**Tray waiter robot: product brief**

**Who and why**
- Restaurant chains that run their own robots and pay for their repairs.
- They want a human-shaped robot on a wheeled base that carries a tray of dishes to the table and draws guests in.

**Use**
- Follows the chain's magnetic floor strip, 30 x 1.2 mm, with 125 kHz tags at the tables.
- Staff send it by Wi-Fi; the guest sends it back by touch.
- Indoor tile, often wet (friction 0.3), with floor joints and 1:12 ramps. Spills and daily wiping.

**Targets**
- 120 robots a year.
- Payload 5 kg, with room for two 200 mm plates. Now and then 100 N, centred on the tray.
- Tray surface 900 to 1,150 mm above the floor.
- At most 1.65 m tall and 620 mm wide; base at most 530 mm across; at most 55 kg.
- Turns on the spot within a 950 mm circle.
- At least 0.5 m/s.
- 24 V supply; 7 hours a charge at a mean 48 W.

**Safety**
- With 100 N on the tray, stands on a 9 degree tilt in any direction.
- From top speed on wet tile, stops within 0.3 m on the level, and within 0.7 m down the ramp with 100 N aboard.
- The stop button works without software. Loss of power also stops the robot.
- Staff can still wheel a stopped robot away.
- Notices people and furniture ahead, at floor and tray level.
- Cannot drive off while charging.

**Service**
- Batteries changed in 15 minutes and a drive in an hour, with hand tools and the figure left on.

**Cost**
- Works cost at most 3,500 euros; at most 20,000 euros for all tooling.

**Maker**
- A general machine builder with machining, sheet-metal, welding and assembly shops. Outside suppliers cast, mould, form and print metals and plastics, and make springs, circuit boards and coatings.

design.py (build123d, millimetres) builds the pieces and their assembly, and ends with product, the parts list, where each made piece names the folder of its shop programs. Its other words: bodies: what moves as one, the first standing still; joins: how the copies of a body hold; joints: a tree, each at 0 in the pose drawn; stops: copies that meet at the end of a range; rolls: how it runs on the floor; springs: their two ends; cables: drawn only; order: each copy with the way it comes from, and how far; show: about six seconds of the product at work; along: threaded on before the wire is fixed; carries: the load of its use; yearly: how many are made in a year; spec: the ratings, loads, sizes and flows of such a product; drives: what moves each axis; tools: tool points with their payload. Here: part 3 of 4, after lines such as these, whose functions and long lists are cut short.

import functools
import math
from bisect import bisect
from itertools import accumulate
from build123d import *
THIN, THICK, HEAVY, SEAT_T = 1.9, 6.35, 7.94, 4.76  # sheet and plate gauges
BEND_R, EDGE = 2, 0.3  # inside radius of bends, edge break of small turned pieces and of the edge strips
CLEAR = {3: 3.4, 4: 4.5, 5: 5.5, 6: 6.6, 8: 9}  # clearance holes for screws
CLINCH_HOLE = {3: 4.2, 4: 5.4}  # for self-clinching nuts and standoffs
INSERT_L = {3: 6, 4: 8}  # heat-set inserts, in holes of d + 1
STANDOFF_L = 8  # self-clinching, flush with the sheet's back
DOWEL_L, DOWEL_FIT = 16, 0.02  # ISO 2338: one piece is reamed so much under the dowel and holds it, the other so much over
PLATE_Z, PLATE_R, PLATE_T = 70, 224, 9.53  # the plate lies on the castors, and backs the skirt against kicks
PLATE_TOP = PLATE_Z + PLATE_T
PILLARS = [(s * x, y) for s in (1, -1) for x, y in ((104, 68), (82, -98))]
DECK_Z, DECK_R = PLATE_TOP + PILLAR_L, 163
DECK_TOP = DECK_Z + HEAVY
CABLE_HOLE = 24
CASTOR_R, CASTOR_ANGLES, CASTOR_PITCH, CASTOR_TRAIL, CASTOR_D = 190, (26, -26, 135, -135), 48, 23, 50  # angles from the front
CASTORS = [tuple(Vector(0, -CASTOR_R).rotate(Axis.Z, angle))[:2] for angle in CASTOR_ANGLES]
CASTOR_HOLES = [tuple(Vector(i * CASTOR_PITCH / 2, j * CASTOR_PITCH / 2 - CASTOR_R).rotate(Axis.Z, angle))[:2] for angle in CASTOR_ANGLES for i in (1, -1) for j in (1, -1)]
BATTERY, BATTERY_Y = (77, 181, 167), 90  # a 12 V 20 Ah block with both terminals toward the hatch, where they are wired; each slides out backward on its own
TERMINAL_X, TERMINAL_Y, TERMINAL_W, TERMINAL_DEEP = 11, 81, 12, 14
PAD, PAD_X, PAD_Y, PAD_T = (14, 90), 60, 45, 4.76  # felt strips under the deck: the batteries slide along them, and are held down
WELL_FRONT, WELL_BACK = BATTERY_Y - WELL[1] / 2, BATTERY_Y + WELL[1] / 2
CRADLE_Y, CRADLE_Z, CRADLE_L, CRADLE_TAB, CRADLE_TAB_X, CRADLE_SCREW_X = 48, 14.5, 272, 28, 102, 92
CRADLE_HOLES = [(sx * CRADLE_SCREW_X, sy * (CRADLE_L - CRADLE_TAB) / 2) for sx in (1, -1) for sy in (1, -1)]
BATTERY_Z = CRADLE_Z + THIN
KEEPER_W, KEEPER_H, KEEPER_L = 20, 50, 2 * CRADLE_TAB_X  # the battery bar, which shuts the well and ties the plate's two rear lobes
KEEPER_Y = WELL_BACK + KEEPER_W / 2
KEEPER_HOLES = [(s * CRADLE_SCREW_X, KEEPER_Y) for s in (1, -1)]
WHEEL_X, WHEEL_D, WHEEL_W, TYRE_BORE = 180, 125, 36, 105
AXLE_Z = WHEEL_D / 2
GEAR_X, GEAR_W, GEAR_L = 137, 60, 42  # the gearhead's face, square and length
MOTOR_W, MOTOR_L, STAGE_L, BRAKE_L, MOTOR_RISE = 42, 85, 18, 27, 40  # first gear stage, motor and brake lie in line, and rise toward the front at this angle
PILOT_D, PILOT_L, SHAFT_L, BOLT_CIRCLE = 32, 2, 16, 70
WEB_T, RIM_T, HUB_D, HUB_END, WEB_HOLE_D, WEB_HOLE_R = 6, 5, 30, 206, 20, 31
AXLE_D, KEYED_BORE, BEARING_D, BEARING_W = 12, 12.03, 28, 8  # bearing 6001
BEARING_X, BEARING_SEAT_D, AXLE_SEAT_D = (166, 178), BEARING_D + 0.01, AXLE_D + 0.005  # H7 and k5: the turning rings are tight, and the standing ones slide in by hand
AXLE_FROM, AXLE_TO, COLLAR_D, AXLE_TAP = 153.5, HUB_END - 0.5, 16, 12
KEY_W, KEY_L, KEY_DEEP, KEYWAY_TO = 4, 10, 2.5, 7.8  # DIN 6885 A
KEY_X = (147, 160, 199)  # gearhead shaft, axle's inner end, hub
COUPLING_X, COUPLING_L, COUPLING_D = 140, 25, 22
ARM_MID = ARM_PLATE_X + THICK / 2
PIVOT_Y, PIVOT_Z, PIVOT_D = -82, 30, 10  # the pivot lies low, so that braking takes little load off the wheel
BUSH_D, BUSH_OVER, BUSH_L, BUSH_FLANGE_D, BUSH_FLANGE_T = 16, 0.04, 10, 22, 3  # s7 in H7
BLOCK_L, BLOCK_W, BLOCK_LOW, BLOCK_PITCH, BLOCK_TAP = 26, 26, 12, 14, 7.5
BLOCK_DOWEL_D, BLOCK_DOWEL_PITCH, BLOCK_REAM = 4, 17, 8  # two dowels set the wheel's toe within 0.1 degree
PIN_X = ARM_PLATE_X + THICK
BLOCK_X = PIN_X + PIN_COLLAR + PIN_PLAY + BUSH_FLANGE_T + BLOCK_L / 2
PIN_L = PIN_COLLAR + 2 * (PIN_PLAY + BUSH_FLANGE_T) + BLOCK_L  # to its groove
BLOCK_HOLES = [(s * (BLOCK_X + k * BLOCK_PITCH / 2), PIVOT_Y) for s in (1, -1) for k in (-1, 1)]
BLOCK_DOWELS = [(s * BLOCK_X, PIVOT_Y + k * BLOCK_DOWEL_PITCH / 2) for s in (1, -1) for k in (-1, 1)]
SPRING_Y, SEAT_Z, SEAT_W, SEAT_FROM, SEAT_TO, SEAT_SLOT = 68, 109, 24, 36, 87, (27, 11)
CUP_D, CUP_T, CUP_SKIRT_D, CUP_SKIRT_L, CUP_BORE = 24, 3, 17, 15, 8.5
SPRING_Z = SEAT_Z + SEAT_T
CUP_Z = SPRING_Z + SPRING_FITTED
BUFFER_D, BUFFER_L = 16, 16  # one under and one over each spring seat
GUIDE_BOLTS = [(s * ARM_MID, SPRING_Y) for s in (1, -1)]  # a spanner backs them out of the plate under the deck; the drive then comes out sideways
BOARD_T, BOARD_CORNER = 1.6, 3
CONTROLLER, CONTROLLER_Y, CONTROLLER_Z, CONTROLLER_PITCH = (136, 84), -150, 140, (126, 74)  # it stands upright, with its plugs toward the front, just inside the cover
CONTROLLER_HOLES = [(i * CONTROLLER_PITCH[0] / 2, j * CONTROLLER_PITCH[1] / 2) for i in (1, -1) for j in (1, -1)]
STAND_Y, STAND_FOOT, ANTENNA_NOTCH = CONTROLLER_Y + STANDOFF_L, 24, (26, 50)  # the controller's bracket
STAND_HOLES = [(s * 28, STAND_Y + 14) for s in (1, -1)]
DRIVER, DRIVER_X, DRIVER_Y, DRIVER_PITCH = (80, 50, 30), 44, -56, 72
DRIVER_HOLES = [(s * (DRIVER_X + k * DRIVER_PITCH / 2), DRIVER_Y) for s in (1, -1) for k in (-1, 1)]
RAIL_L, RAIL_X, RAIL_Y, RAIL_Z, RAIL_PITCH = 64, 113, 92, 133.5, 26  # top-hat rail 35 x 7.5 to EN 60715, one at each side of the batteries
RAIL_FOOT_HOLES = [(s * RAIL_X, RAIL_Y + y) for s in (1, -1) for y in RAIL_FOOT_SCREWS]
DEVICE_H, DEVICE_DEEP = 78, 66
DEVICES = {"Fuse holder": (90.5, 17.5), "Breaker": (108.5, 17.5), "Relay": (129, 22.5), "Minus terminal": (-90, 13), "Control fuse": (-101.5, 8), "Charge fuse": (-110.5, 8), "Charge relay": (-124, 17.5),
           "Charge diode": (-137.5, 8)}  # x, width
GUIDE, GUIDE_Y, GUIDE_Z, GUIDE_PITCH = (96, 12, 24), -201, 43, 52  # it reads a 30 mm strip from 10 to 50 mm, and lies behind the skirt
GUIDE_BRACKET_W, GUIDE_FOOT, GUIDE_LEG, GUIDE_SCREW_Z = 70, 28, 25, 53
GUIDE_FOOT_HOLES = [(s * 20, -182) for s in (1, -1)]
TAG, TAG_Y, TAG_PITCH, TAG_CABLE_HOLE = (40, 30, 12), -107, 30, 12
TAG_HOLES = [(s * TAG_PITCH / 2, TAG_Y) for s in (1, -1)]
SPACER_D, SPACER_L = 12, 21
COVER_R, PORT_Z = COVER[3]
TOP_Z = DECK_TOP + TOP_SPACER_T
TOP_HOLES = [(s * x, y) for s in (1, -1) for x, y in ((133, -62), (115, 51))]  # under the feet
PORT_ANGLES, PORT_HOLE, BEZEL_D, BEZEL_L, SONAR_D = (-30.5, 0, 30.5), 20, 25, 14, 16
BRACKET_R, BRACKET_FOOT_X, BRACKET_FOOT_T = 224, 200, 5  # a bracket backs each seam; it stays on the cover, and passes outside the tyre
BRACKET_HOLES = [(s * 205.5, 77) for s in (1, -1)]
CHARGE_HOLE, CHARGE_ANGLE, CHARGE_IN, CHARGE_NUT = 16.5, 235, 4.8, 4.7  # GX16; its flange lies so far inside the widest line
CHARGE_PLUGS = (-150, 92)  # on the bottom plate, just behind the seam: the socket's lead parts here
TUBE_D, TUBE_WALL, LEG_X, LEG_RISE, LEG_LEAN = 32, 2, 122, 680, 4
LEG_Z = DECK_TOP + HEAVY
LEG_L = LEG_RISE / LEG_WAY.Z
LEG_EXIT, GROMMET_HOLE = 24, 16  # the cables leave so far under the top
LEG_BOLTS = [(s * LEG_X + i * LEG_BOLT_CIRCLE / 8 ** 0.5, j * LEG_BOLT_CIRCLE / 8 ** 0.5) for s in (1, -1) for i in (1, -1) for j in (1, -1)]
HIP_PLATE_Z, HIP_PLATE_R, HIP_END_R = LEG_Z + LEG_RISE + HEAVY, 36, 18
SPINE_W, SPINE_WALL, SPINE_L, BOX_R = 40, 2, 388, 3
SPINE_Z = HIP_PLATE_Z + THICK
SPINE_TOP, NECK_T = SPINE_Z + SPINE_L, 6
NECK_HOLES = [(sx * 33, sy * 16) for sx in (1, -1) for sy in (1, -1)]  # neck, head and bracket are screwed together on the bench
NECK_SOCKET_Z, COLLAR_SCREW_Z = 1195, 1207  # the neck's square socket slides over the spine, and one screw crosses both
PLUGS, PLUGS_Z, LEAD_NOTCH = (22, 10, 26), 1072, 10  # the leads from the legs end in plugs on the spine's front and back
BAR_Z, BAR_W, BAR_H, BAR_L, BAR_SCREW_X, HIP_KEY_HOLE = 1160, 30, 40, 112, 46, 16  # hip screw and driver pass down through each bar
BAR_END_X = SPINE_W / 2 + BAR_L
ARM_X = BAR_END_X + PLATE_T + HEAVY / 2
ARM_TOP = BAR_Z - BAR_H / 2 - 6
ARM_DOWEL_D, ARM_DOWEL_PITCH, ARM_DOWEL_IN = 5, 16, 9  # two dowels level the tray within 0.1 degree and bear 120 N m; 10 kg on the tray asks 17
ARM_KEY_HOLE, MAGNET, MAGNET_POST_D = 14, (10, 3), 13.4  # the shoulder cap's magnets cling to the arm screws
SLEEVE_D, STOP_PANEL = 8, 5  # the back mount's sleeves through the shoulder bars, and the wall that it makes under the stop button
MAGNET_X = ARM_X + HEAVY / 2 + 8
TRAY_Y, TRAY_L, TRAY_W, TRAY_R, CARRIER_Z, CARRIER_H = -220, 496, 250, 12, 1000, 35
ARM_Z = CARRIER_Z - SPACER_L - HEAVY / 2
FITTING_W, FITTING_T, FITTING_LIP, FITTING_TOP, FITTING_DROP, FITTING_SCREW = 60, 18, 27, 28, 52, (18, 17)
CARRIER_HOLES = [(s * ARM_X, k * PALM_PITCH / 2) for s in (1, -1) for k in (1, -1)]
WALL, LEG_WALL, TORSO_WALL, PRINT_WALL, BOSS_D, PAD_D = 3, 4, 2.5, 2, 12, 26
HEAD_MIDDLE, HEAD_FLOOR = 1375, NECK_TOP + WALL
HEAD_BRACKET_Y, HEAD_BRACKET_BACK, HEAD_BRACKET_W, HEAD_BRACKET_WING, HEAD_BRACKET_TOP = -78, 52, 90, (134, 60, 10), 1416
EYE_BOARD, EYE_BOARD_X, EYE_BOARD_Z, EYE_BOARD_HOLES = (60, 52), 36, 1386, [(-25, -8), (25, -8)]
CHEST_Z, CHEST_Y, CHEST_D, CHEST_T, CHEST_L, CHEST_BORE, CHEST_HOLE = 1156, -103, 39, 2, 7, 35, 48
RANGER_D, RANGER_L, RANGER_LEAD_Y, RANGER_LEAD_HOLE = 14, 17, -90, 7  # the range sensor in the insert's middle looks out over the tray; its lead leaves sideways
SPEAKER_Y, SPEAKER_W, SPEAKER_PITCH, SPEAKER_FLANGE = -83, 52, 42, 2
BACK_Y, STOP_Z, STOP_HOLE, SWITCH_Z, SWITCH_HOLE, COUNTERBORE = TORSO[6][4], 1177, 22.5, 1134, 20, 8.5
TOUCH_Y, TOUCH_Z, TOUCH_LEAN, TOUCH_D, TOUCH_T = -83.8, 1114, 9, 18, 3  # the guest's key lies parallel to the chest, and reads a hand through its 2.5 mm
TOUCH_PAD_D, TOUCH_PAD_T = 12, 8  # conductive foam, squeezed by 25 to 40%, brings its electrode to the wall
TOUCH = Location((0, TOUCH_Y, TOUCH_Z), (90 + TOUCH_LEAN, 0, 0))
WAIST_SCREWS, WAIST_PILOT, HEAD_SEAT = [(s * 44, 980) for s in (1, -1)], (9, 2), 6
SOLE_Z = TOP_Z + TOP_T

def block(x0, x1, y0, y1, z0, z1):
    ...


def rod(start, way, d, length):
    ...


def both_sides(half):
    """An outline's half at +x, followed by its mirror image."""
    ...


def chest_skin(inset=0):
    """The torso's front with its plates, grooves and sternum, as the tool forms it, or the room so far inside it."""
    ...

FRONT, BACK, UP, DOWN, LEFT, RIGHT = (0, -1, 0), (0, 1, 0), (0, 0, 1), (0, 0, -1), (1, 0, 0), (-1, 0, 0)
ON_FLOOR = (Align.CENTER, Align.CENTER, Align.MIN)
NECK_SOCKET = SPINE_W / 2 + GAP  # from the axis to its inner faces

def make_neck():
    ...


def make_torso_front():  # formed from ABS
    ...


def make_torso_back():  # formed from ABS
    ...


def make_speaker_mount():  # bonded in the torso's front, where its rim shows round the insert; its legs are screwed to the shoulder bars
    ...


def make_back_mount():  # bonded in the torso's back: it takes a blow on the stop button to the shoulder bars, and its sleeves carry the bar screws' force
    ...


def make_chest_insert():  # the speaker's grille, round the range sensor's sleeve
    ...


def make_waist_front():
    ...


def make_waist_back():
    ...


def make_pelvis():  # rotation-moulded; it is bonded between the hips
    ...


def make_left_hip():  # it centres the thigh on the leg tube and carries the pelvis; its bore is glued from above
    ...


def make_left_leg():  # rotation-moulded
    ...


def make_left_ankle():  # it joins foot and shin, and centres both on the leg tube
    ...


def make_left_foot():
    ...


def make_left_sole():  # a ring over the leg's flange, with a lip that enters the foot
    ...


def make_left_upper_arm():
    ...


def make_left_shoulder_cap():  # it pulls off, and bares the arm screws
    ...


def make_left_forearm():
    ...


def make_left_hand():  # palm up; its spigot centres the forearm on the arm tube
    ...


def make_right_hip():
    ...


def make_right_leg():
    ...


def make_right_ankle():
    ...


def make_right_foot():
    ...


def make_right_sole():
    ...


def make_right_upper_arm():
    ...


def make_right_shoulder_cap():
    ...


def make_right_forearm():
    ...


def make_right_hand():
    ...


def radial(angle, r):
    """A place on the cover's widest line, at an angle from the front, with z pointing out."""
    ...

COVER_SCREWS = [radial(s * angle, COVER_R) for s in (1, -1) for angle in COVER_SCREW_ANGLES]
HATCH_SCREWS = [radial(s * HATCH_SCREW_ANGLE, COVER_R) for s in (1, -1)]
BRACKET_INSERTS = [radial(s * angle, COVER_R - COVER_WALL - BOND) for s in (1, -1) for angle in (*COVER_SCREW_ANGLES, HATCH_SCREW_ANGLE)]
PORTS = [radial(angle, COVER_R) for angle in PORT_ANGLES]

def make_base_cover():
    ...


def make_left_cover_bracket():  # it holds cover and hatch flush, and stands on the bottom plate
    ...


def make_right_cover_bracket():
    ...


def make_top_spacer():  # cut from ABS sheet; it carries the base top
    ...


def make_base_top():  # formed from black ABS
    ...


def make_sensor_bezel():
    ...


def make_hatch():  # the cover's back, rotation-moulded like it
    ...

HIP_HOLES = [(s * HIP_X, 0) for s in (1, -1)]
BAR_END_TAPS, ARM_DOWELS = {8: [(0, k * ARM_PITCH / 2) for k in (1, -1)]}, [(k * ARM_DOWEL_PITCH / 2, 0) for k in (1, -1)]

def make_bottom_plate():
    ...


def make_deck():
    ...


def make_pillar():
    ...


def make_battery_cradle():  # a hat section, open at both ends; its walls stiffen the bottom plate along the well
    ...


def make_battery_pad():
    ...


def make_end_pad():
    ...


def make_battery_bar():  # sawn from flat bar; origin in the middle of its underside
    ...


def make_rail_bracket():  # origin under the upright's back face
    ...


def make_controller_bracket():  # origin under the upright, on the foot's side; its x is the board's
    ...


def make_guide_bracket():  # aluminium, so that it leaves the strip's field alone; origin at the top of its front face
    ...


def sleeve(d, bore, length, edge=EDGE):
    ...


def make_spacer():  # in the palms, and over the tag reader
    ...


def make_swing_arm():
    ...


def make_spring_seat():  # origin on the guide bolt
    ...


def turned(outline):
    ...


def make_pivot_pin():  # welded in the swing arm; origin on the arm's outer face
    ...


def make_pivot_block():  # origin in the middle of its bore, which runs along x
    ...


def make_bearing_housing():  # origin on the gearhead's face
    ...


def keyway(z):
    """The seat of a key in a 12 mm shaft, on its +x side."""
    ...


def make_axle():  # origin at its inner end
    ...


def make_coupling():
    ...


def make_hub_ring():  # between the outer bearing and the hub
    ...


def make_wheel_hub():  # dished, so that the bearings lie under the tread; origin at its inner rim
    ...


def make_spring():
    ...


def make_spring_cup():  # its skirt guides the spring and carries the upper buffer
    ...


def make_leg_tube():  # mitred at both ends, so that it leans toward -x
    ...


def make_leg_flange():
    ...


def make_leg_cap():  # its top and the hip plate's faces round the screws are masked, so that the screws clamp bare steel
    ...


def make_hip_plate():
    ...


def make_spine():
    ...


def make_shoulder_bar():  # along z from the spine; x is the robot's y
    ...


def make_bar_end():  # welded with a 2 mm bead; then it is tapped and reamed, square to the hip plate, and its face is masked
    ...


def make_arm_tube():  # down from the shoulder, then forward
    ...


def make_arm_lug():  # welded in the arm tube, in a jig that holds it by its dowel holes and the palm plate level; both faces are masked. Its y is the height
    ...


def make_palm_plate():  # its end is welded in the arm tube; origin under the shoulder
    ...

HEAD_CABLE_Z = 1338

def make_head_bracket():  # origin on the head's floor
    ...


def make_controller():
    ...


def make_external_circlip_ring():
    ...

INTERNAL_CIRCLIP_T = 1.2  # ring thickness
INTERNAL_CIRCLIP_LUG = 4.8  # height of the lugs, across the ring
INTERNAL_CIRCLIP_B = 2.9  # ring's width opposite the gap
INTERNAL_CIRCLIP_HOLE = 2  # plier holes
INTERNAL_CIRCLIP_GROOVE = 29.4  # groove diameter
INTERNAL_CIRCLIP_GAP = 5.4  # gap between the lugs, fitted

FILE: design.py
def make_internal_circlip_ring():
    outer = INTERNAL_CIRCLIP_GROOVE / 2  # it presses on the groove's floor
    reach, across = outer - INTERNAL_CIRCLIP_LUG + INTERNAL_CIRCLIP_HOLE, INTERNAL_CIRCLIP_GAP / 2 + INTERNAL_CIRCLIP_HOLE  # a plier hole from the middle of the ring, and of the gap
    turn = math.asin(across / reach)
    with BuildPart() as ring:
        with BuildSketch() as flat:
            Circle(outer + INTERNAL_CIRCLIP_B)
            with Locations((0, -0.2 * INTERNAL_CIRCLIP_B)):
                Circle(outer - 0.8 * INTERNAL_CIRCLIP_B, mode=Mode.SUBTRACT)  # off centre: the ring thins towards its lugs
            with Locations(Location((0, 0, 0), (0, 0, math.degrees(turn)))):
                with Locations((-INTERNAL_CIRCLIP_GAP / 4, -outer)):
                    Rectangle(2 * INTERNAL_CIRCLIP_HOLE + INTERNAL_CIRCLIP_GAP / 2, 2 * INTERNAL_CIRCLIP_LUG)
            mirror(about=Plane.YZ)
            Circle(outer, mode=Mode.INTERSECT)
            Rectangle(INTERNAL_CIRCLIP_GAP, 2 * outer, align=(Align.CENTER, Align.MAX), mode=Mode.SUBTRACT)
            fillet(flat.vertices(), 0.2 * INTERNAL_CIRCLIP_B)
            with Locations(*[(side * across, -reach * math.cos(turn)) for side in (-1, 1)]):
                Circle(INTERNAL_CIRCLIP_HOLE / 2, mode=Mode.SUBTRACT)  # for the pliers
        extrude(amount=INTERNAL_CIRCLIP_T)
    return ring.part


EMERGENCY_STOP_D = 22  # threaded body in the hole
EMERGENCY_STOP_COLLAR = 29.5  # collar diameter
EMERGENCY_STOP_COLLAR_H = 11  # collar height
EMERGENCY_STOP_HEAD = 40  # mushroom head diameter
EMERGENCY_STOP_HEAD_H = 19  # head height
EMERGENCY_STOP_RISE = 39  # head's top above the panel, without a key
EMERGENCY_STOP_TRAVEL = 5  # travel to the latch
EMERGENCY_STOP_KEY_D = 0  # lock barrel in the head, 0 for twist release
EMERGENCY_STOP_PANEL = 2  # panel thickness that it is drawn for
EMERGENCY_STOP_MAX_PANEL = 5  # thickest panel
EMERGENCY_STOP_NUT = 29  # fixing ring diameter
EMERGENCY_STOP_NUT_H = 6  # fixing ring height
EMERGENCY_STOP_DEEP = 47  # depth behind the panel's front, without solder tabs
EMERGENCY_STOP_BLOCK_W = 10  # width of one contact block
EMERGENCY_STOP_BLOCK_L = 38  # length of the contact blocks
EMERGENCY_STOP_BLOCKS = 1  # contact blocks side by side
EMERGENCY_STOP_SCREW = 5.5  # head of a terminal screw, turned from behind (0: solder tabs)
EMERGENCY_STOP_TERM_W = 0  # solder tab's width (0: screw terminals)
EMERGENCY_STOP_TERM_T = 0  # solder tab's thickness
EMERGENCY_STOP_TERM_L = 0  # solder tab's length


def make_emergency_stop_body():
    with BuildPart() as body:
        Cylinder(EMERGENCY_STOP_COLLAR / 2, EMERGENCY_STOP_COLLAR_H, align=(Align.CENTER, Align.CENTER, Align.MIN))
        fillet(body.edges().group_by(Axis.Z)[-1], 1.2)
        Cylinder(EMERGENCY_STOP_D / 2, EMERGENCY_STOP_MAX_PANEL + EMERGENCY_STOP_NUT_H + 2, rotation=(180, 0, 0), align=(Align.CENTER, Align.CENTER, Align.MIN))
        with Locations((0, 0, EMERGENCY_STOP_COLLAR_H)):
            Cylinder(0.41 * EMERGENCY_STOP_D + 0.15, 2 * EMERGENCY_STOP_TRAVEL + 2, mode=Mode.SUBTRACT)  # the head's stem slides here
    return body.part


def make_emergency_stop_head():
    with BuildPart() as head:
        with Locations((0, 0, EMERGENCY_STOP_RISE - EMERGENCY_STOP_HEAD_H / 2)):
            Cylinder(EMERGENCY_STOP_HEAD / 2, EMERGENCY_STOP_HEAD_H)
        fillet(head.edges().group_by(Axis.Z)[-1], 0.5 * EMERGENCY_STOP_HEAD_H)
        fillet(head.edges().group_by(Axis.Z)[0], 1.5)
        with Locations((0, 0, EMERGENCY_STOP_COLLAR_H - 0.8)):
            Cylinder(0.41 * EMERGENCY_STOP_D, EMERGENCY_STOP_RISE - EMERGENCY_STOP_COLLAR_H - 2, align=(Align.CENTER, Align.CENTER, Align.MIN))
        if EMERGENCY_STOP_KEY_D:
            with Locations((0, 0, EMERGENCY_STOP_RISE - 1)):
                Cylinder(EMERGENCY_STOP_KEY_D / 2, 5, align=(Align.CENTER, Align.CENTER, Align.MIN))
            with Locations((0, 0, EMERGENCY_STOP_RISE + 4)):
                Box(2, 0.55 * EMERGENCY_STOP_KEY_D, 6, mode=Mode.SUBTRACT)  # keyway
        else:
            with BuildSketch(Plane.XY.offset(EMERGENCY_STOP_RISE)):  # arrows that show the way to turn
                for a in (0, 120, 240):
                    SlotArc(CenterArc((0, 0), 0.19 * EMERGENCY_STOP_HEAD, a, 60), 0.035 * EMERGENCY_STOP_HEAD)
                    with Locations(Location((0.19 * EMERGENCY_STOP_HEAD * math.cos(math.radians(a)), 0.19 * EMERGENCY_STOP_HEAD * math.sin(math.radians(a)), 0), (0, 0, a + 30))):
                        RegularPolygon(0.07 * EMERGENCY_STOP_HEAD, 3)
            extrude(amount=-0.7, mode=Mode.SUBTRACT)
    return head.part


def make_emergency_stop_nut():
    with BuildPart() as nut:
        with Locations((0, 0, -EMERGENCY_STOP_PANEL - EMERGENCY_STOP_NUT_H / 2)):
            Cylinder(EMERGENCY_STOP_NUT / 2, EMERGENCY_STOP_NUT_H)
            with PolarLocations(EMERGENCY_STOP_NUT / 2, 12):
                Cylinder(0.05 * EMERGENCY_STOP_NUT, EMERGENCY_STOP_NUT_H, mode=Mode.SUBTRACT)
            Cylinder(EMERGENCY_STOP_D / 2, EMERGENCY_STOP_NUT_H, mode=Mode.SUBTRACT)
    return nut.part


def make_emergency_stop_contacts():
    top = -EMERGENCY_STOP_MAX_PANEL - EMERGENCY_STOP_NUT_H - 2
    with BuildPart() as contacts:
        with Locations((0, 0, top - 3)):
            Box(EMERGENCY_STOP_COLLAR, EMERGENCY_STOP_COLLAR, 6)  # coupling on the body's end
        fillet(contacts.edges().filter_by(Axis.Z), 2)
        with Locations((0, 0, (top - 6 - EMERGENCY_STOP_DEEP) / 2)):
            with GridLocations(EMERGENCY_STOP_BLOCK_W, 0, EMERGENCY_STOP_BLOCKS, 1):
                Box(EMERGENCY_STOP_BLOCK_W - 0.3, EMERGENCY_STOP_BLOCK_L, EMERGENCY_STOP_DEEP + top - 6)
        if EMERGENCY_STOP_SCREW:
            with GridLocations(EMERGENCY_STOP_BLOCK_W, EMERGENCY_STOP_BLOCK_L, EMERGENCY_STOP_BLOCKS, 2):
                with Locations((0, 0, 8 - EMERGENCY_STOP_DEEP)):
                    Box(4.5, 12, 4.5, mode=Mode.SUBTRACT)  # the wire goes in at the block's end
            with GridLocations(EMERGENCY_STOP_BLOCK_W, EMERGENCY_STOP_BLOCK_L - 10, EMERGENCY_STOP_BLOCKS, 2):
                with Locations((0, 0, -EMERGENCY_STOP_DEEP)):
                    Cylinder(EMERGENCY_STOP_SCREW / 2 + 0.5, 6, mode=Mode.SUBTRACT)
                with Locations((0, 0, 2.2 - EMERGENCY_STOP_DEEP)):
                    Cylinder(EMERGENCY_STOP_SCREW / 2, 2.4)  # terminal screw, sunk
                with Locations((0, 0, 1 - EMERGENCY_STOP_DEEP)):
                    Box(EMERGENCY_STOP_SCREW, 1, 1.6, mode=Mode.SUBTRACT)
        else:
            with Locations((0, 0, -EMERGENCY_STOP_DEEP - EMERGENCY_STOP_TERM_L / 2)):
                with GridLocations(EMERGENCY_STOP_BLOCK_W, EMERGENCY_STOP_BLOCK_L - 1.6 * EMERGENCY_STOP_TERM_W, EMERGENCY_STOP_BLOCKS, 2):
                    Box(EMERGENCY_STOP_TERM_W, EMERGENCY_STOP_TERM_T, EMERGENCY_STOP_TERM_L)
    return contacts.part


ROUND_ROCKER_SWITCH_HOLE = 20  # hole in the panel
ROUND_ROCKER_SWITCH_BEZEL = 23  # bezel's diameter
ROUND_ROCKER_SWITCH_LIP = 2  # bezel's height above the panel
ROUND_ROCKER_SWITCH_PANEL_MIN = 0.8  # thinnest panel
ROUND_ROCKER_SWITCH_PANEL_MAX = 2.5  # thickest panel
ROUND_ROCKER_SWITCH_DEPTH = 14  # body behind the panel's front, without terminals
ROUND_ROCKER_SWITCH_BALL = 16.6  # rocker's diameter
ROUND_ROCKER_SWITCH_TIP = 10  # rocker's tilt to either side
ROUND_ROCKER_SWITCH_TABS = [(0, -5.5), (0, 0), (0, 5.5)]  # terminals' places
ROUND_ROCKER_SWITCH_TAB = 4.8  # terminals' width
ROUND_ROCKER_SWITCH_TAB_T = 0.8  # terminals' thickness
ROUND_ROCKER_SWITCH_TAB_L = 8  # terminals' length

def make_round_rocker_switch_body():
    r, down = ROUND_ROCKER_SWITCH_HOLE / 2 - 0.15, (Align.CENTER, Align.CENTER, Align.MAX)
    with BuildPart() as body:
        Cylinder(ROUND_ROCKER_SWITCH_BEZEL / 2, ROUND_ROCKER_SWITCH_LIP, align=(Align.CENTER, Align.CENTER, Align.MIN))
        fillet(body.edges().group_by(Axis.Z)[-1], ROUND_ROCKER_SWITCH_LIP / 2)
        Cylinder(r, ROUND_ROCKER_SWITCH_DEPTH, align=down)
        with BuildSketch(Plane.XZ):
            for s in (-1, 1):
                with BuildLine():
                    Polyline((s * (r - 1), -ROUND_ROCKER_SWITCH_PANEL_MIN), (s * (r + 0.15), -ROUND_ROCKER_SWITCH_PANEL_MIN), (s * (r + 0.9), -ROUND_ROCKER_SWITCH_PANEL_MAX - 0.4), (s * (r - 0.2), -ROUND_ROCKER_SWITCH_DEPTH + 1), (s * (r - 1), -ROUND_ROCKER_SWITCH_DEPTH + 1), close=True)
                make_face()
        extrude(amount=2.5, both=True)  # sprung wings: their slope grips the hole's back edge at any panel thickness
        Sphere(ROUND_ROCKER_SWITCH_BALL / 2 + 0.2, mode=Mode.SUBTRACT)  # the seat that the rocker tips in
        with Locations(*[(x, y, 0.5 - ROUND_ROCKER_SWITCH_DEPTH) for x, y in ROUND_ROCKER_SWITCH_TABS]):
            Box(ROUND_ROCKER_SWITCH_TAB, ROUND_ROCKER_SWITCH_TAB_T, ROUND_ROCKER_SWITCH_TAB_L + 0.5, align=down)
        with Locations(*[Location((x, y, 3 - ROUND_ROCKER_SWITCH_DEPTH - ROUND_ROCKER_SWITCH_TAB_L), (90, 0, 0)) for x, y in ROUND_ROCKER_SWITCH_TABS]):
            Cylinder(ROUND_ROCKER_SWITCH_TAB / 6, 2, mode=Mode.SUBTRACT)
    return body.part


def make_round_rocker_switch_rocker():
    r, up = ROUND_ROCKER_SWITCH_BALL / 2, ROUND_ROCKER_SWITCH_LIP - 0.2
    with BuildPart() as rocker:
        with Locations(Location((0, 0, 0), (ROUND_ROCKER_SWITCH_TIP, 0, 0))):
            Sphere(r)  # a ball cut to a rocker, so that it tips in its seat without a gap
            with Locations((0, 0, -r / 2)):
                Box(2 * r, 2 * r, r, align=(Align.CENTER, Align.CENTER, Align.MAX), mode=Mode.SUBTRACT)
            for side, align in ((1, Align.MIN), (-1, Align.MAX)):
                with Locations(Location((0, 0, up), (side * ROUND_ROCKER_SWITCH_TIP, 0, 0))):
                    Box(3 * r, 3 * r, 2 * r, align=(Align.CENTER, align, Align.MIN), mode=Mode.SUBTRACT)
            with Locations(Location((0, 0, up), (ROUND_ROCKER_SWITCH_TIP, 0, 0))):
                with Locations((0, r / 2, 0)):
                    Box(r / 12, r / 3, 0.4, mode=Mode.SUBTRACT)  # I
            with Locations(Location((0, 0, up), (-ROUND_ROCKER_SWITCH_TIP, 0, 0))):
                with Locations((-r / 10, -r / 2, 0), (r / 10, -r / 2, 0)):
                    Box(r / 12, r / 3, 0.4, mode=Mode.SUBTRACT)  # II
    return rocker.part


# ---- Bought parts
CAP_HEAD = {3: (5.5, 2.5), 4: (7, 3), 5: (8.5, 4), 6: (10, 5), 8: (13, 6)}  # head, key
BUTTON_HEAD = {3: (5.7, 2), 4: (7.6, 2.5), 5: (9.5, 3), 6: (10.5, 4)}


def screw(head, d, length, key, socket):
    """head: its outline in radius and z, from the shank to the axis."""
    with BuildPart() as part:
        add(turned([(0, -length), (0.4 * d, -length), (d / 2, 0.1 * d - length), *head]))
        with BuildSketch(Plane.XY.offset(head[-1][1])):
            RegularPolygon(key / 2, 6, major_radius=False)
        extrude(amount=-socket, mode=Mode.SUBTRACT)
    return part.part


def make_cap_screw(d, length):  # ISO 4762
    r = CAP_HEAD[d][0] / 2
    return screw([(d / 2, 0), (r, 0), (r, 0.9 * d), (r - 0.1 * d, d), (0, d)], d, length, CAP_HEAD[d][1], 0.55 * d)


def make_button_screw(d, length):  # ISO 7380
    r = BUTTON_HEAD[d][0] / 2
    return screw([(d / 2, 0), (r, 0), (r, 0.08 * d), (0.8 * r, 0.35 * d), (0.45 * r, 0.55 * d), (0, 0.55 * d)], d, length, BUTTON_HEAD[d][1], 0.35 * d)


def make_countersunk_screw():  # ISO 10642 M8x20
    return screw([(4, -4.96), (8.96, 0), (0, 0)], 8, 20, 5, 3)


def make_set_screw():  # ISO 4026 M4x5
    return screw([(2, 0), (0, 0)], 4, 5, 2, 2)


def make_guide_bolt():  # ISO 4017 M8x100
    with BuildPart() as bolt:
        with BuildSketch():
            RegularPolygon(13 / 2, 6, major_radius=False)
        extrude(amount=5.3)
        add(turned([(0, -100), (3.4, -100), (4, -99.4), (4, 0), (0, 0)]))
    return bolt.part


def hexagon(flats, bore, height):
    with BuildPart() as part:
        with BuildSketch():
            RegularPolygon(flats / 2, 6, major_radius=False)
            Circle(bore / 2, mode=Mode.SUBTRACT)
        extrude(amount=height)
    return part.part


def make_insert(d):
    return turned([(d / 2, 0), (d / 2 + 0.5, 0), (d / 2 + 0.5, -INSERT_L[d]), (d / 2, -INSERT_L[d])])


def make_clinch_nut():  # M4
    return turned([(2, -0.9), (2.7, -0.9), (2.7, 0), (3.95, 0), (3.95, 2), (2, 2)])


def make_dowel(d):  # ISO 2338
    r, c = d / 2, d / 10
    return turned([(0, 0), (r - c, 0), (r, c), (r, DOWEL_L - c), (r - c, DOWEL_L), (0, DOWEL_L)])


def make_key():
    with BuildPart() as key:
        with BuildSketch():
            SlotOverall(KEY_L, KEY_W)
        extrude(amount=KEY_W)
    return key.part


def make_bush():
    r, seat, body_l = PIVOT_D / 2, (BUSH_D + BUSH_OVER) / 2, BUSH_L - BUSH_FLANGE_T
    return turned([(r, -body_l), (seat - 0.4, -body_l), (seat, 0.4 - body_l), (seat, 0), (BUSH_FLANGE_D / 2, 0), (BUSH_FLANGE_D / 2, BUSH_FLANGE_T), (r, BUSH_FLANGE_T)])


def make_tyre():
    with BuildPart() as tyre:
        add(sleeve(WHEEL_D, TYRE_BORE, WHEEL_W, 0))
        fillet([e for e in tyre.edges().filter_by(GeomType.CIRCLE) if e.radius > TYRE_BORE / 2 + 1], 6)
    return tyre.part


def make_gearmotor():  # origin in the middle of its face; the shaft runs along +x and the motor along +z
    levels = list(accumulate((GEAR_W / 2, STAGE_L, MOTOR_L, BRAKE_L)))
    with BuildPart() as case:
        with BuildSketch(Plane.YZ):
            RectangleRounded(GEAR_W, GEAR_W, 4)
        extrude(amount=-GEAR_L)
        add(rod((0, 0, 0), LEFT, PILOT_D - 0.04, PILOT_L))
        for low, high, w in zip(levels, levels[1:], (MOTOR_W - 4, MOTOR_W, MOTOR_W - 2)):  # gear stage, motor, brake
            with BuildSketch(Plane((-GEAR_L / 2, 0, low))):
                RectangleRounded(w, w, 4)
            extrude(amount=high - low)
        add([rod((0, i * BOLT_CIRCLE / 8 ** 0.5, j * BOLT_CIRCLE / 8 ** 0.5), RIGHT, 5, 13) for i in (1, -1) for j in (1, -1)], mode=Mode.SUBTRACT)
        add(rod((PILOT_L, 0, 0), RIGHT, AXLE_D + 0.1, 22), mode=Mode.SUBTRACT)
    return case.part


def make_gearmotor_shaft():  # along z from the gearhead's face
    with BuildPart() as shaft:
        add(turned([(0, -19.9), (AXLE_D / 2, -19.9), (AXLE_D / 2, SHAFT_L - 0.5), (AXLE_D / 2 - 0.5, SHAFT_L), (0, SHAFT_L)]))
        add(keyway(KEY_X[0] - GEAR_X), mode=Mode.SUBTRACT)
    return shaft.part


def make_castor_plate():  # origin on its top face; the wheel trails at -x
    with BuildPart() as plate:
        with BuildSketch():
            RectangleRounded(60, 60, 5)
            with GridLocations(CASTOR_PITCH, CASTOR_PITCH, 2, 2):
                Circle(3.1, mode=Mode.SUBTRACT)
        extrude(amount=-2)
        add(turned([(0, -2), (14.4, -2), (18.4, -5.6), (4, -5.6), (4, -12.2), (5.8, -12.2), (3.6, -14), (0, -14)]))  # upper race and king pin
    return plate.part


def make_castor_fork():
    axle = (-CASTOR_TRAIL, CASTOR_D / 2 - PLATE_Z)
    with BuildPart() as fork:
        with BuildSketch(Plane.YZ):
            with Locations((0, -10 - PLATE_Z)):
                RectangleRounded(29, 2 * PLATE_Z, 5)
                RectangleRounded(25, 2 * PLATE_Z - 4, 3, mode=Mode.SUBTRACT)
        extrude(amount=CASTOR_D, both=True)
        with BuildSketch(Plane.XZ):
            Polygon((20, -9), (-20, -9), (axle[0] - 8.5, axle[1] - 7), (axle[0] + 4, axle[1] - 8), (20, -18), align=None)
        extrude(amount=CASTOR_D, both=True, mode=Mode.INTERSECT)
        add(turned([(0, -10), (20, -10), (18.4, -6), (0, -6)]))  # lower race
        Cylinder(4.1, 30, mode=Mode.SUBTRACT)
        add(rod((axle[0], -19, axle[1]), BACK, 6, 38))
        add([rod((axle[0], s * 14.5, axle[1]), (0, s, 0), 10, 4) for s in (1, -1)])
    return fork.part


def make_castor_wheel():
    with BuildPart() as wheel:
        with Locations(Location((-CASTOR_TRAIL, 0, CASTOR_D / 2 - PLATE_Z), (90, 0, 0))):
            Cylinder(CASTOR_D / 2, 20)
            fillet(wheel.edges().filter_by(GeomType.CIRCLE), 3.2)
            Cylinder(7.4, 24.6)
            Hole(3.1)
    return wheel.part


def make_battery():  # its terminals lie in the two corners toward +y, and take their M5 screws from there
    w, length, h = BATTERY
    with BuildPart() as battery:
        with BuildSketch():
            RectangleRounded(w, length, 3)
        extrude(amount=h)
        chamfer(battery.edges().group_by(Axis.Z)[0], 1)
        for s in (1, -1):
            x, z = s * (w / 2 - TERMINAL_X), h - TERMINAL_DEEP
            with Locations((x, TERMINAL_Y, z)):
                Box(2 * TERMINAL_X + 1, length - 2 * TERMINAL_Y + 1, TERMINAL_DEEP, align=ON_FLOOR, mode=Mode.SUBTRACT)
                Box(TERMINAL_W, 2, TERMINAL_W, align=ON_FLOOR)
            add(rod((x, TERMINAL_Y - 1, z + 7), BACK, CLEAR[5], 2), mode=Mode.SUBTRACT)
    return battery.part


DRIVER_PLUGS = {"power": -22, "motor": 0, "signal": 22}  # along x


def make_driver():
    with BuildPart() as driver:
        Box(*DRIVER[:2], 2, align=ON_FLOOR)
        with GridLocations(DRIVER_PITCH, 0, 2, 1):
            Hole(CLEAR[4] / 2)
        Box(DRIVER_PITCH - 10, DRIVER[1], DRIVER[2] - 8, align=ON_FLOOR)
        with Locations(*((x, 0, DRIVER[2] - 8) for x in DRIVER_PLUGS.values())):
            Box(17, 10, 8, align=ON_FLOOR)  # keyed plugs
    return driver.part


def make_rail():  # along x; z stands off the bracket
    with BuildPart() as rail:
        with BuildSketch(Plane.YZ):
            Polygon(*both_sides([(12.5, 1), (12.5, 7.5), (17.5, 7.5), (17.5, 6.5), (13.5, 6.5), (13.5, 0)]), align=None)
        extrude(amount=RAIL_L / 2, both=True)
        with GridLocations(RAIL_PITCH, 0, 2, 1):
            Hole(CLEAR[4] / 2)
    return rail.part


def make_rail_device(width):
    """A module that clips on the rail, in the rail's coordinates."""
    with BuildPart() as device:
        with BuildSketch(Plane.YZ):
            Polygon(*both_sides([(17.5, 7.5), (17.5, 6.5), (17, 6.5), (17.7, 4), (DEVICE_H / 2, 4), (DEVICE_H / 2, DEVICE_DEEP - 12), (22.5, DEVICE_DEEP - 12), (22.5, DEVICE_DEEP)]), align=None)
        extrude(amount=width / 2, both=True)
        with Locations((0, 0, DEVICE_DEEP)):
            Box(width - 6, 16, 5, align=ON_FLOOR)
    return device.part


def make_guide_sensor():  # origin under its back face
    with BuildPart() as sensor:
        Box(*GUIDE, align=(Align.CENTER, Align.MAX, Align.MIN))
        fillet(sensor.edges().filter_by(Axis.Z), 2)
        add([rod((s * GUIDE_PITCH / 2, 0, GUIDE_SCREW_Z - GUIDE_Z), FRONT, 4, 9) for s in (1, -1)], mode=Mode.SUBTRACT)
    return sensor.part


def make_tag_reader():
    with BuildPart() as reader:
        with BuildSketch():
            RectangleRounded(*TAG[:2], 4)
        extrude(amount=TAG[2])
        with GridLocations(TAG_PITCH, 0, 2, 1):
            Hole(CLEAR[4] / 2)
    return reader.part


SONAR_L = 22


def make_sonar():
    return turned([(0, 0.5), (SONAR_D / 2 - 1.5, 0.5), (SONAR_D / 2 - 1.5, 1.5), (SONAR_D / 2, 1.5), (SONAR_D / 2, -BEZEL_L), (PORT_HOLE / 2 - 0.5, -BEZEL_L), (PORT_HOLE / 2 - 0.5, -SONAR_L), (0, -SONAR_L)])


def make_touch_key():  # origin on its self-adhesive back, from which its socket stands out
    return turned([(0, -WALL), (3.5, -WALL), (3.5, 0), (TOUCH_D / 2, 0), (TOUCH_D / 2, TOUCH_T), (0, TOUCH_T)])


def make_touch_pad():  # drawn as the chest's wall squeezes it, 0.3 into the wall
    with BuildPart() as pad:
        Cylinder(TOUCH_PAD_D / 2, TOUCH_PAD_T, align=ON_FLOOR)
        add(Pos(0, 0, 0.3 - TOUCH_T) * TOUCH.inverse() * chest_skin(TORSO_WALL), mode=Mode.INTERSECT)
    return pad.part


def make_range_sensor():  # origin on its black window
    r, shoulder = RANGER_D / 2, -CHEST_T - CHEST_L
    return turned([(0, 0), (r - EDGE, 0), (r, -EDGE), (r, shoulder), (r + 1.5, shoulder), (r + 1.5, -RANGER_L), (0, -RANGER_L)])


def make_speaker():  # origin on the flange's back
    with BuildPart() as speaker:
        with BuildSketch():
            RectangleRounded(SPEAKER_W, SPEAKER_W, 5)
            with GridLocations(SPEAKER_PITCH, SPEAKER_PITCH, 2, 2):
                Circle(CLEAR[3] / 2, mode=Mode.SUBTRACT)
        extrude(amount=SPEAKER_FLANGE)
        add(turned([(0, 0), (23.5, 0), (14, -18), (20, -18), (20, -32), (0, -32)]))
        add(block(-5, 5, -21, -14, -15, -11))  # solder tags
        add(turned([(0, SPEAKER_FLANGE), (21, SPEAKER_FLANGE), (7, -9), (0, -6)]), mode=Mode.SUBTRACT)
    return speaker.part


def make_charge_socket():  # origin on the panel's back
    with BuildPart() as socket:
        add(turned([(0, -7.5), (8, -7.5), (8, -2.5), (9.5, -2.5), (9.5, 0), (8, 0), (8, 11.5), (6.6, 11.5), (6.6, 2), (0, 2)]))
        with Locations((0, 0, -12)), PolarLocations(3.8, 3):
            Cylinder(1, 21, align=ON_FLOOR)
    return socket.part


def make_socket_cap():  # stretched over the socket's thread; origin as the socket's
    return turned([(7.9, 6.5), (10, 6.5), (10, 12.5), (9, 13.5), (0, 13.5), (0, 11.5), (7.9, 11.5)])


def make_plugs():  # origin under its self-adhesive back
    with BuildPart() as plugs:
        Box(*PLUGS, align=(Align.CENTER, Align.MIN, Align.MIN))
        fillet(plugs.edges().filter_by(Axis.Z).group_by(Axis.Y)[-1], 2)
    return plugs.part


def make_grommet(wall_d=None):
    """In a flat wall, or bent round a tube of that diameter; origin on the wall's outer face."""
    with BuildPart() as grommet:
        add(Pos(0, 0, -9) * sleeve(21, 12, 11, 0))
        if wall_d:
            def tube(d):
                return rod((0, -20, -wall_d / 2), BACK, d, 40)
            add(tube(wall_d + 4) - tube(wall_d - 8), mode=Mode.INTERSECT)
            add(tube(wall_d) - tube(wall_d - 4) - rod((0, 0, 5), DOWN, GROMMET_HOLE, 20), mode=Mode.SUBTRACT)
        else:
            split(bisect_by=Plane.XY.offset(-4))
            add(Pos(0, 0, -2) * sleeve(30, GROMMET_HOLE, 2, 0), mode=Mode.SUBTRACT)
    return grommet.part


def make_deck_grommet():  # it lines the hole through deck and leg flange, captive between its lips; origin on the deck's underside
    r, grip = CABLE_HOLE / 2, 2 * HEAVY
    return turned([(r - 2, -2), (r + 3, -2), (r + 3, 0), (r, 0), (r, grip), (r + 1, grip), (r + 1, grip + 1), (r - 1, grip + 4), (r - 2, grip + 4)])


# ---- Places
SIDES = (1, -1)  # left, right


def at(origin, z_way=UP, x_way=None):
    return Location(Plane(origin, x_dir=x_way, z_dir=z_way)) if x_way else Location(Plane(origin, z_dir=z_way))


def on_axle(x, keyed=UP):
    """Both drives' places on the wheel axis, with z outward and the keys up."""
    return [at((s * x, 0, AXLE_Z), (s, 0, 0), keyed) for s in SIDES]


def on_pivot(x, outward=1):
    return [at((s * x, PIVOT_Y, PIVOT_Z), (s * outward, 0, 0), BACK) for s in SIDES]


def on_shoulders(x):
    return [at((s * x, 0, BAR_Z + z), (s, 0, 0)) for s in SIDES for _, z in BAR_END_TAPS[8]]


def level(spots, z, way=UP):
    return [at((x, y, z), way) for x, y in spots]


def upright(spots, y, way=BACK):
    return [at((x, y, z), way) for x, z in spots]


def turned_round(x, y, z):
    """A place on the left, and the same turned about the robot's upright axis."""
    return [Rot(0, 0, angle) * Pos(x, y, z) for angle in (0, 180)]


MOTOR_WAY = tuple(Vector(FRONT).rotate(Axis.X, -MOTOR_RISE))
GEARMOTORS = [at((s * GEAR_X, 0, AXLE_Z), MOTOR_WAY, (s, 0, 0)) for s in SIDES]
BOARD = at((0, CONTROLLER_Y, CONTROLLER_Z), FRONT, LEFT)
RAILS = [at((s * RAIL_X, RAIL_Y, RAIL_Z), BACK, LEFT) for s in SIDES]
RAIL_SCREWS = [rail * Pos(s * RAIL_PITCH / 2, 0) for rail in RAILS for s in SIDES]
CARRIER = Pos(0, TRAY_Y, CARRIER_Z)
CARRIER_ENDS = [CARRIER * Rot(0, 0, angle) for angle in (0, 180)]
LEG_TUBES = [side * Rot(0, -LEG_LEAN, 0) for side in turned_round(LEG_X, 0, LEG_Z)]
CASTOR_PLACES = [Location((x, y, PLATE_Z), (0, 0, -90)) for x, y in CASTORS]
CASTOR_PLATES = [Location((x, y, PLATE_Z), (0, 0, angle)) for (x, y), angle in zip(CASTORS, CASTOR_ANGLES)]
EYE_BOARDS = [at((s * EYE_BOARD_X, HEAD_BRACKET_Y + THIN - STANDOFF_L, EYE_BOARD_Z), FRONT, LEFT) for s in SIDES]
BAR_SCREWS = [(s * BAR_SCREW_X, BAR_Z) for s in SIDES]
SPEAKER_SCREWS = [(i * SPEAKER_PITCH / 2, CHEST_Z + j * SPEAKER_PITCH / 2) for i in SIDES for j in SIDES]
FITTING_SCREWS = [end * at((TRAY_L / 2, s * FITTING_SCREW[0], FITTING_SCREW[1]), RIGHT) for end in CARRIER_ENDS for s in SIDES]
STOP, SWITCH, CHARGE = at((0, BACK_Y, STOP_Z), BACK, LEFT), at((0, BACK_Y, SWITCH_Z), BACK, LEFT), radial(CHARGE_ANGLE, COVER_R - CHARGE_IN)

if __name__ == "__main__":
    def each(places, piece):
        return [place * piece for place in places]

    def on_rail(name):
        x, width = DEVICES[name]
        return at((x, RAIL_Y, RAIL_Z), BACK, LEFT) * make_rail_device(width)

    m4_insert, m4_button, m3_button = make_insert(4), make_button_screw(4, 8), make_button_screw(3, 6)
    standoff = sleeve(CLINCH_HOLE[3], 3, STANDOFF_L, 0)
    assembly = Compound(children=[
        Pos(0, 0, PLATE_Z) * make_bottom_plate(),  # Bottom plate-1
        *each(CASTOR_PLATES, make_castor_plate()),  # Castor plate
        *each(CASTOR_PLACES, make_castor_fork()),  # Castor fork
        *each(CASTOR_PLACES, make_castor_wheel()),  # Castor wheel
        *each(level(CASTOR_HOLES, PLATE_Z - 2, DOWN), make_button_screw(6, 8)),  # Castor screw
        Pos(0, CRADLE_Y, CRADLE_Z) * make_battery_cradle(),  # Battery cradle-1
        *each([at((x, CRADLE_Y + y, PLATE_Z - THIN), DOWN) for x, y in CRADLE_HOLES], make_button_screw(6, 8)),  # Cradle screw
        *each([Pos(s * BATTERY[0] / 2, BATTERY_Y, BATTERY_Z) for s in SIDES], make_battery()),  # Battery
        *each([at((0, WELL_FRONT, PLATE_Z + PLATE_T / 2), BACK, LEFT), at((0, WELL_BACK, PLATE_TOP + KEEPER_H / 2), FRONT, LEFT)], make_end_pad()),  # End pad
        Pos(0, KEEPER_Y, PLATE_TOP) * make_battery_bar(),  # Battery bar-1
        *each(level(KEEPER_HOLES, PLATE_TOP + KEEPER_H), make_cap_screw(6, 60)),  # Battery bar screw
        *each(level(PILLARS, PLATE_TOP), make_pillar()),  # Pillar
        *each(level(PILLARS, PLATE_Z, DOWN), make_cap_screw(8, 20)),  # Pillar screw
        Pos(0, 0, DECK_Z) * make_deck(),  # Deck-1
        *each(level(PILLARS, DECK_TOP), make_countersunk_screw()),  # Deck screw
        *each([Pos(s * PAD_X, PAD_Y, DECK_Z - PAD_T) for s in SIDES], make_battery_pad()),  # Battery pad
        *each([at((s * ARM_MID - THICK / 2, 0, AXLE_Z), LEFT, BACK) for s in SIDES], make_swing_arm()),  # Swing arm
        *each(level(GUIDE_BOLTS, SEAT_Z), make_spring_seat()),  # Spring seat
        *each(on_pivot(PIN_X), make_pivot_pin()),  # Pivot pin
        *each([Pos(s * BLOCK_X, PIVOT_Y, PIVOT_Z) for s in SIDES], make_pivot_block()),  # Pivot block
        *each(on_pivot(BLOCK_X - BLOCK_L / 2, -1) + on_pivot(BLOCK_X + BLOCK_L / 2), make_bush()),  # Pivot bush
        *each(on_pivot(PIN_X + PIN_L + 0.05), make_external_circlip_ring()),  # Pivot circlip
        *each(level(BLOCK_HOLES, PLATE_TOP), make_cap_screw(5, 16)),  # Block screw
        *each(level(BLOCK_DOWELS, PLATE_Z - BLOCK_REAM + 1), make_dowel(BLOCK_DOWEL_D)),  # Block dowel
        *each(level(GUIDE_BOLTS, PLATE_TOP) + level(GUIDE_BOLTS, CUP_Z - CUP_SKIRT_L, DOWN), sleeve(BUFFER_D, CUP_BORE, BUFFER_L, 0)),  # Buffer
        *each(level(GUIDE_BOLTS, SPRING_Z), make_spring()),  # Spring
        *each(level(GUIDE_BOLTS, CUP_Z), make_spring_cup()),  # Spring cup
        *each(level(GUIDE_BOLTS, CUP_Z + CUP_T), make_guide_bolt()),  # Guide bolt
        *each(level(GUIDE_BOLTS, PLATE_Z, DOWN), hexagon(13, 8, 4)),  # Lock nut
        *each(GEARMOTORS, make_gearmotor()),  # Gearmotor
        *each(on_axle(GEAR_X), make_gearmotor_shaft()),  # Gearmotor shaft
        *each(on_axle(GEAR_X, MOTOR_WAY), make_bearing_housing()),  # Bearing housing
        *each([p * q for p in on_axle(PIN_X, MOTOR_WAY) for q in PolarLocations(BOLT_CIRCLE / 2, 4, 45)], make_cap_screw(5, 25)),  # Gearmotor screw
        *each(on_axle(BEARING_X[0]) + on_axle(BEARING_X[1]), sleeve(BEARING_D, 17.2, BEARING_W, 0.3)),  # Bearing outer ring
        *each(on_axle(BEARING_X[0]) + on_axle(BEARING_X[1]), sleeve(17.1, AXLE_D, BEARING_W, 0)),  # Bearing inner ring
        *each(on_axle(BEARING_X[1] + BEARING_W + 0.05), make_internal_circlip_ring()),  # Bearing circlip
        *each(on_axle(AXLE_FROM), make_axle()),  # Axle
        *each([Pos(s * x, 0, AXLE_Z + AXLE_D / 2 - KEY_DEEP) for x in KEY_X for s in SIDES], make_key()),  # Key
        *each(on_axle(COUPLING_X), make_coupling()),  # Coupling
        *each([at((s * KEY_X[1], 0, AXLE_Z - COUPLING_D / 2), DOWN) for s in SIDES], make_set_screw()),  # Set screw
        *each(on_axle(BEARING_X[1] + BEARING_W), make_hub_ring()),  # Hub ring
        *each(on_axle(WHEEL_X - WHEEL_W / 2), make_wheel_hub()),  # Wheel hub
        *each(on_axle(WHEEL_X - WHEEL_W / 2), make_tyre()),  # Tyre
        *each(on_axle(HUB_END), sleeve(20, 5.3, 1.2, 0)),  # Hub washer
        *each(on_axle(HUB_END + 1.2), make_button_screw(5, 12)),  # Hub screw
        Pos(0, STAND_Y, PLATE_TOP) * make_controller_bracket(),  # Controller bracket-1
        *each(level(STAND_HOLES, PLATE_TOP + THIN), m4_button),  # Controller bracket screw
        *each([BOARD * Pos(x, y, -STANDOFF_L) for x, y in CONTROLLER_HOLES], standoff),  # Standoff
        BOARD * make_controller(),  # Controller-1
        *each([BOARD * Pos(x, y, BOARD_T) for x, y in CONTROLLER_HOLES], m3_button),  # Controller screw
        *each([at((s * DRIVER_X, DRIVER_Y, PLATE_TOP), UP, (-s, 0, 0)) for s in SIDES], make_driver()),  # Motor driver
        *each(level(DRIVER_HOLES, PLATE_TOP + 2), m4_button),  # Driver screw
        *each([Pos(s * RAIL_X, RAIL_Y, PLATE_TOP) for s in SIDES], make_rail_bracket()),  # Rail bracket
        *each(level(RAIL_FOOT_HOLES, PLATE_TOP + THIN), m4_button),  # Rail bracket screw
        *each([p * at((0, 0, -THIN), DOWN) for p in RAIL_SCREWS], make_clinch_nut()),  # Clinch nut
        *each(RAILS, make_rail()),  # Rail
        *each([p * Pos(0, 0, 1) for p in RAIL_SCREWS], make_button_screw(4, 6)),  # Rail screw
        on_rail("Fuse holder"),  # Fuse holder-1
        on_rail("Breaker"),  # Breaker-1
        on_rail("Relay"),  # Relay-1
        on_rail("Minus terminal"),  # Minus terminal-1
        on_rail("Control fuse"),  # Control fuse-1
        on_rail("Charge fuse"),  # Charge fuse-1
        on_rail("Charge relay"),  # Charge relay-1
        on_rail("Charge diode"),  # Charge diode-1
        at((*CHARGE_PLUGS, PLATE_TOP), RIGHT, FRONT) * make_plugs(),  # Charge plugs-1
        Pos(0, GUIDE_Y, PLATE_Z) * make_guide_bracket(),  # Guide bracket-1
        *each(level(GUIDE_FOOT_HOLES, PLATE_Z - THIN, DOWN), m4_button),  # Guide bracket screw
        Pos(0, GUIDE_Y, GUIDE_Z) * make_guide_sensor(),  # Guide sensor-1
        *each(upright([(s * GUIDE_PITCH / 2, GUIDE_SCREW_Z) for s in SIDES], GUIDE_Y + THIN), m4_button),  # Guide sensor screw
        *each(level(TAG_HOLES, PLATE_Z - SPACER_L) + [CARRIER * Pos(x, y, -SPACER_L) for x, y in CARRIER_HOLES], make_spacer()),  # Spacer
        Pos(0, TAG_Y, PLATE_Z - SPACER_L - TAG[2]) * make_tag_reader(),  # Tag reader-1
        *each(level(TAG_HOLES, PLATE_Z - SPACER_L - TAG[2], DOWN), make_cap_screw(4, 40)),  # Tag reader screw
        make_base_cover(),  # Base cover-1
        *each(PORTS, make_sensor_bezel()),  # Sensor bezel
        *each(PORTS, make_sonar()),  # Ultrasonic sensor
        make_hatch(),  # Hatch-1
        make_left_cover_bracket(),  # Left cover bracket-1
        make_right_cover_bracket(),  # Right cover bracket-1
        *each(BRACKET_INSERTS, m4_insert),  # Bracket insert
        *each(level(BRACKET_HOLES, PLATE_TOP + BRACKET_FOOT_T), make_cap_screw(4, 12)),  # Bracket screw
        *each(COVER_SCREWS, make_button_screw(4, 12)),  # Cover screw
        *each(HATCH_SCREWS, make_button_screw(4, 12)),  # Hatch screw
        CHARGE * make_charge_socket(),  # Charge socket-1
        CHARGE * Pos(0, 0, CHARGE_NUT) * hexagon(18, 16, 2),  # Charge socket nut-1
        CHARGE * make_socket_cap(),  # Socket cap-1
        Pos(0, 0, DECK_TOP) * make_top_spacer(),  # Top spacer-1
        Pos(0, 0, TOP_Z) * make_base_top(),  # Base top-1
        *each(level(TOP_HOLES, SOLE_Z), make_button_screw(5, 16)),  # Top screw
        *each(turned_round(LEG_X, 0, DECK_TOP), make_leg_flange()),  # Leg flange
        *each(LEG_TUBES, make_leg_tube()),  # Leg tube
        *each(level(HIP_HOLES, LEG_Z + LEG_RISE), make_leg_cap()),  # Leg cap
        *each(level(LEG_BOLTS, DECK_Z, DOWN), make_cap_screw(8, 16)),  # Leg screw
        *each(turned_round(LEG_X, 0, DECK_Z), make_deck_grommet()),  # Deck grommet
        *each([p * at((-TUBE_D / 2, 0, LEG_L - LEG_EXIT), RIGHT, BACK) for p in LEG_TUBES], make_grommet(TUBE_D)),  # Leg grommet
        make_left_sole(),  # Left sole-1
        make_right_sole(),  # Right sole-1
        make_left_foot(),  # Left foot-1
        make_right_foot(),  # Right foot-1
        make_left_ankle(),  # Left ankle-1
        make_right_ankle(),  # Right ankle-1
        make_left_leg(),  # Left leg-1
        make_right_leg(),  # Right leg-1

        make_left_hip(),  # Left hip-1
        make_right_hip(),  # Right hip-1
        make_pelvis(),  # Pelvis-1
        Pos(0, 0, HIP_PLATE_Z) * make_hip_plate(),  # Hip plate-1
        *each(level(HIP_HOLES, SPINE_Z), make_cap_screw(8, 16)),  # Hip screw
        Pos(0, 0, SPINE_Z) * make_spine(),  # Spine-1
        Pos(0, SPINE_W / 2, PLUGS_Z) * make_plugs(),  # Back plugs-1
        at((0, -SPINE_W / 2, PLUGS_Z), UP, RIGHT) * make_plugs(),  # Front plugs-1
        *each([at((s * SPINE_W / 2, 0, BAR_Z), (s, 0, 0), BACK) for s in SIDES], make_shoulder_bar()),  # Shoulder bar
        *each([at((s * BAR_END_X, 0, BAR_Z), (s, 0, 0), BACK) for s in SIDES], make_bar_end()),  # Bar end
        *each([at((s * (BAR_END_X + PLATE_T - ARM_DOWEL_IN), y, BAR_Z), (s, 0, 0)) for s in SIDES for y, _ in ARM_DOWELS], make_dowel(ARM_DOWEL_D)),  # Arm dowel
        make_waist_front(),  # Waist front-1
        make_waist_back(),  # Waist back-1
        *each(upright(WAIST_SCREWS, WAIST_PILOT[1]), m4_insert),  # Waist insert
        *each(upright(WAIST_SCREWS, HEAD_SEAT), make_cap_screw(4, 12)),  # Waist screw
        make_torso_front(),  # Torso front-1
        make_torso_back(),  # Torso back-1
        make_speaker_mount(),  # Speaker mount-1
        make_back_mount(),  # Back mount-1
        *each(upright(BAR_SCREWS, -BAR_W / 2), m4_insert),  # Torso insert
        *each(upright(BAR_SCREWS, BAR_W / 2 + HEAD_SEAT), make_cap_screw(4, 45)),  # Bar screw
        at((0, CHEST_Y, CHEST_Z), FRONT, LEFT) * make_chest_insert(),  # Chest insert-1
        at((0, SPEAKER_Y + SPEAKER_FLANGE, CHEST_Z), FRONT, LEFT) * make_speaker(),  # Speaker-1
        *each(upright(SPEAKER_SCREWS, SPEAKER_Y), make_insert(3)),  # Speaker insert
        *each(upright(SPEAKER_SCREWS, SPEAKER_Y + SPEAKER_FLANGE), make_cap_screw(3, 8)),  # Speaker screw
        at((0, CHEST_Y - CHEST_T, CHEST_Z), FRONT, LEFT) * make_range_sensor(),  # Range sensor-1
        TOUCH * make_touch_key(),  # Touch key-1
        TOUCH * Pos(0, 0, TOUCH_T) * make_touch_pad(),  # Touch pad-1
        STOP * make_emergency_stop_body(),  # Stop button-1
        STOP * make_emergency_stop_head(),  # Stop button head-1
        STOP * Pos(0, 0, EMERGENCY_STOP_PANEL - STOP_PANEL) * make_emergency_stop_nut(),  # Stop button nut-1
        STOP * make_emergency_stop_contacts(),  # Stop button contacts-1
        SWITCH * make_round_rocker_switch_body(),  # Power switch-1
        SWITCH * make_round_rocker_switch_rocker(),  # Power switch rocker-1
        *each([Pos(s * ARM_X, 0, ARM_TOP) for s in SIDES], make_arm_tube()),  # Arm tube
        *each([Pos(s * ARM_X, 0, ARM_Z - HEAVY / 2) for s in SIDES], make_palm_plate()),  # Palm plate
        *each([at((s * ARM_X - HEAVY / 2, 0, BAR_Z), LEFT, BACK) for s in SIDES], make_arm_lug()),  # Arm lug
        *each(on_shoulders(ARM_X + HEAVY / 2), make_cap_screw(8, 16)),  # Arm screw
        *each(on_shoulders(MAGNET_X), turned([(0, 0), (MAGNET[0] / 2, 0), (MAGNET[0] / 2, MAGNET[1]), (0, MAGNET[1])])),  # Cap magnet
        make_left_upper_arm(),  # Left upper arm-1
        make_right_upper_arm(),  # Right upper arm-1
        make_left_shoulder_cap(),  # Left shoulder cap-1
        make_right_shoulder_cap(),  # Right shoulder cap-1
        make_left_forearm(),  # Left forearm-1
        make_right_forearm(),  # Right forearm-1
        make_left_hand(),  # Left hand-1
        make_right_hand(),  # Right hand-1
        make_neck(),  # Neck-1
        at((0, -NECK_SOCKET - INSERT_L[4], COLLAR_SCREW_Z), FRONT) * m4_insert,  # Neck insert-1
        at((0, NECK_SOCKET + WALL, COLLAR_SCREW_Z), BACK) * make_cap_screw(4, 50),  # Collar screw-1
        Pos(0, 0, HEAD_FLOOR) * make_head_bracket(),  # Head bracket-1
        at((0, HEAD_BRACKET_Y, HEAD_CABLE_Z), FRONT) * make_grommet(),  # Head grommet-1
        *each(level(NECK_HOLES, HEAD_FLOOR + THIN), make_clinch_nut()),  # Head nut
        *each(level(NECK_HOLES, SPINE_TOP, DOWN), make_cap_screw(4, 16)),  # Neck screw
        *each([p * Pos(x, y, -STANDOFF_L) for p in EYE_BOARDS for x, y in EYE_BOARD_HOLES], standoff),  # Eye standoff
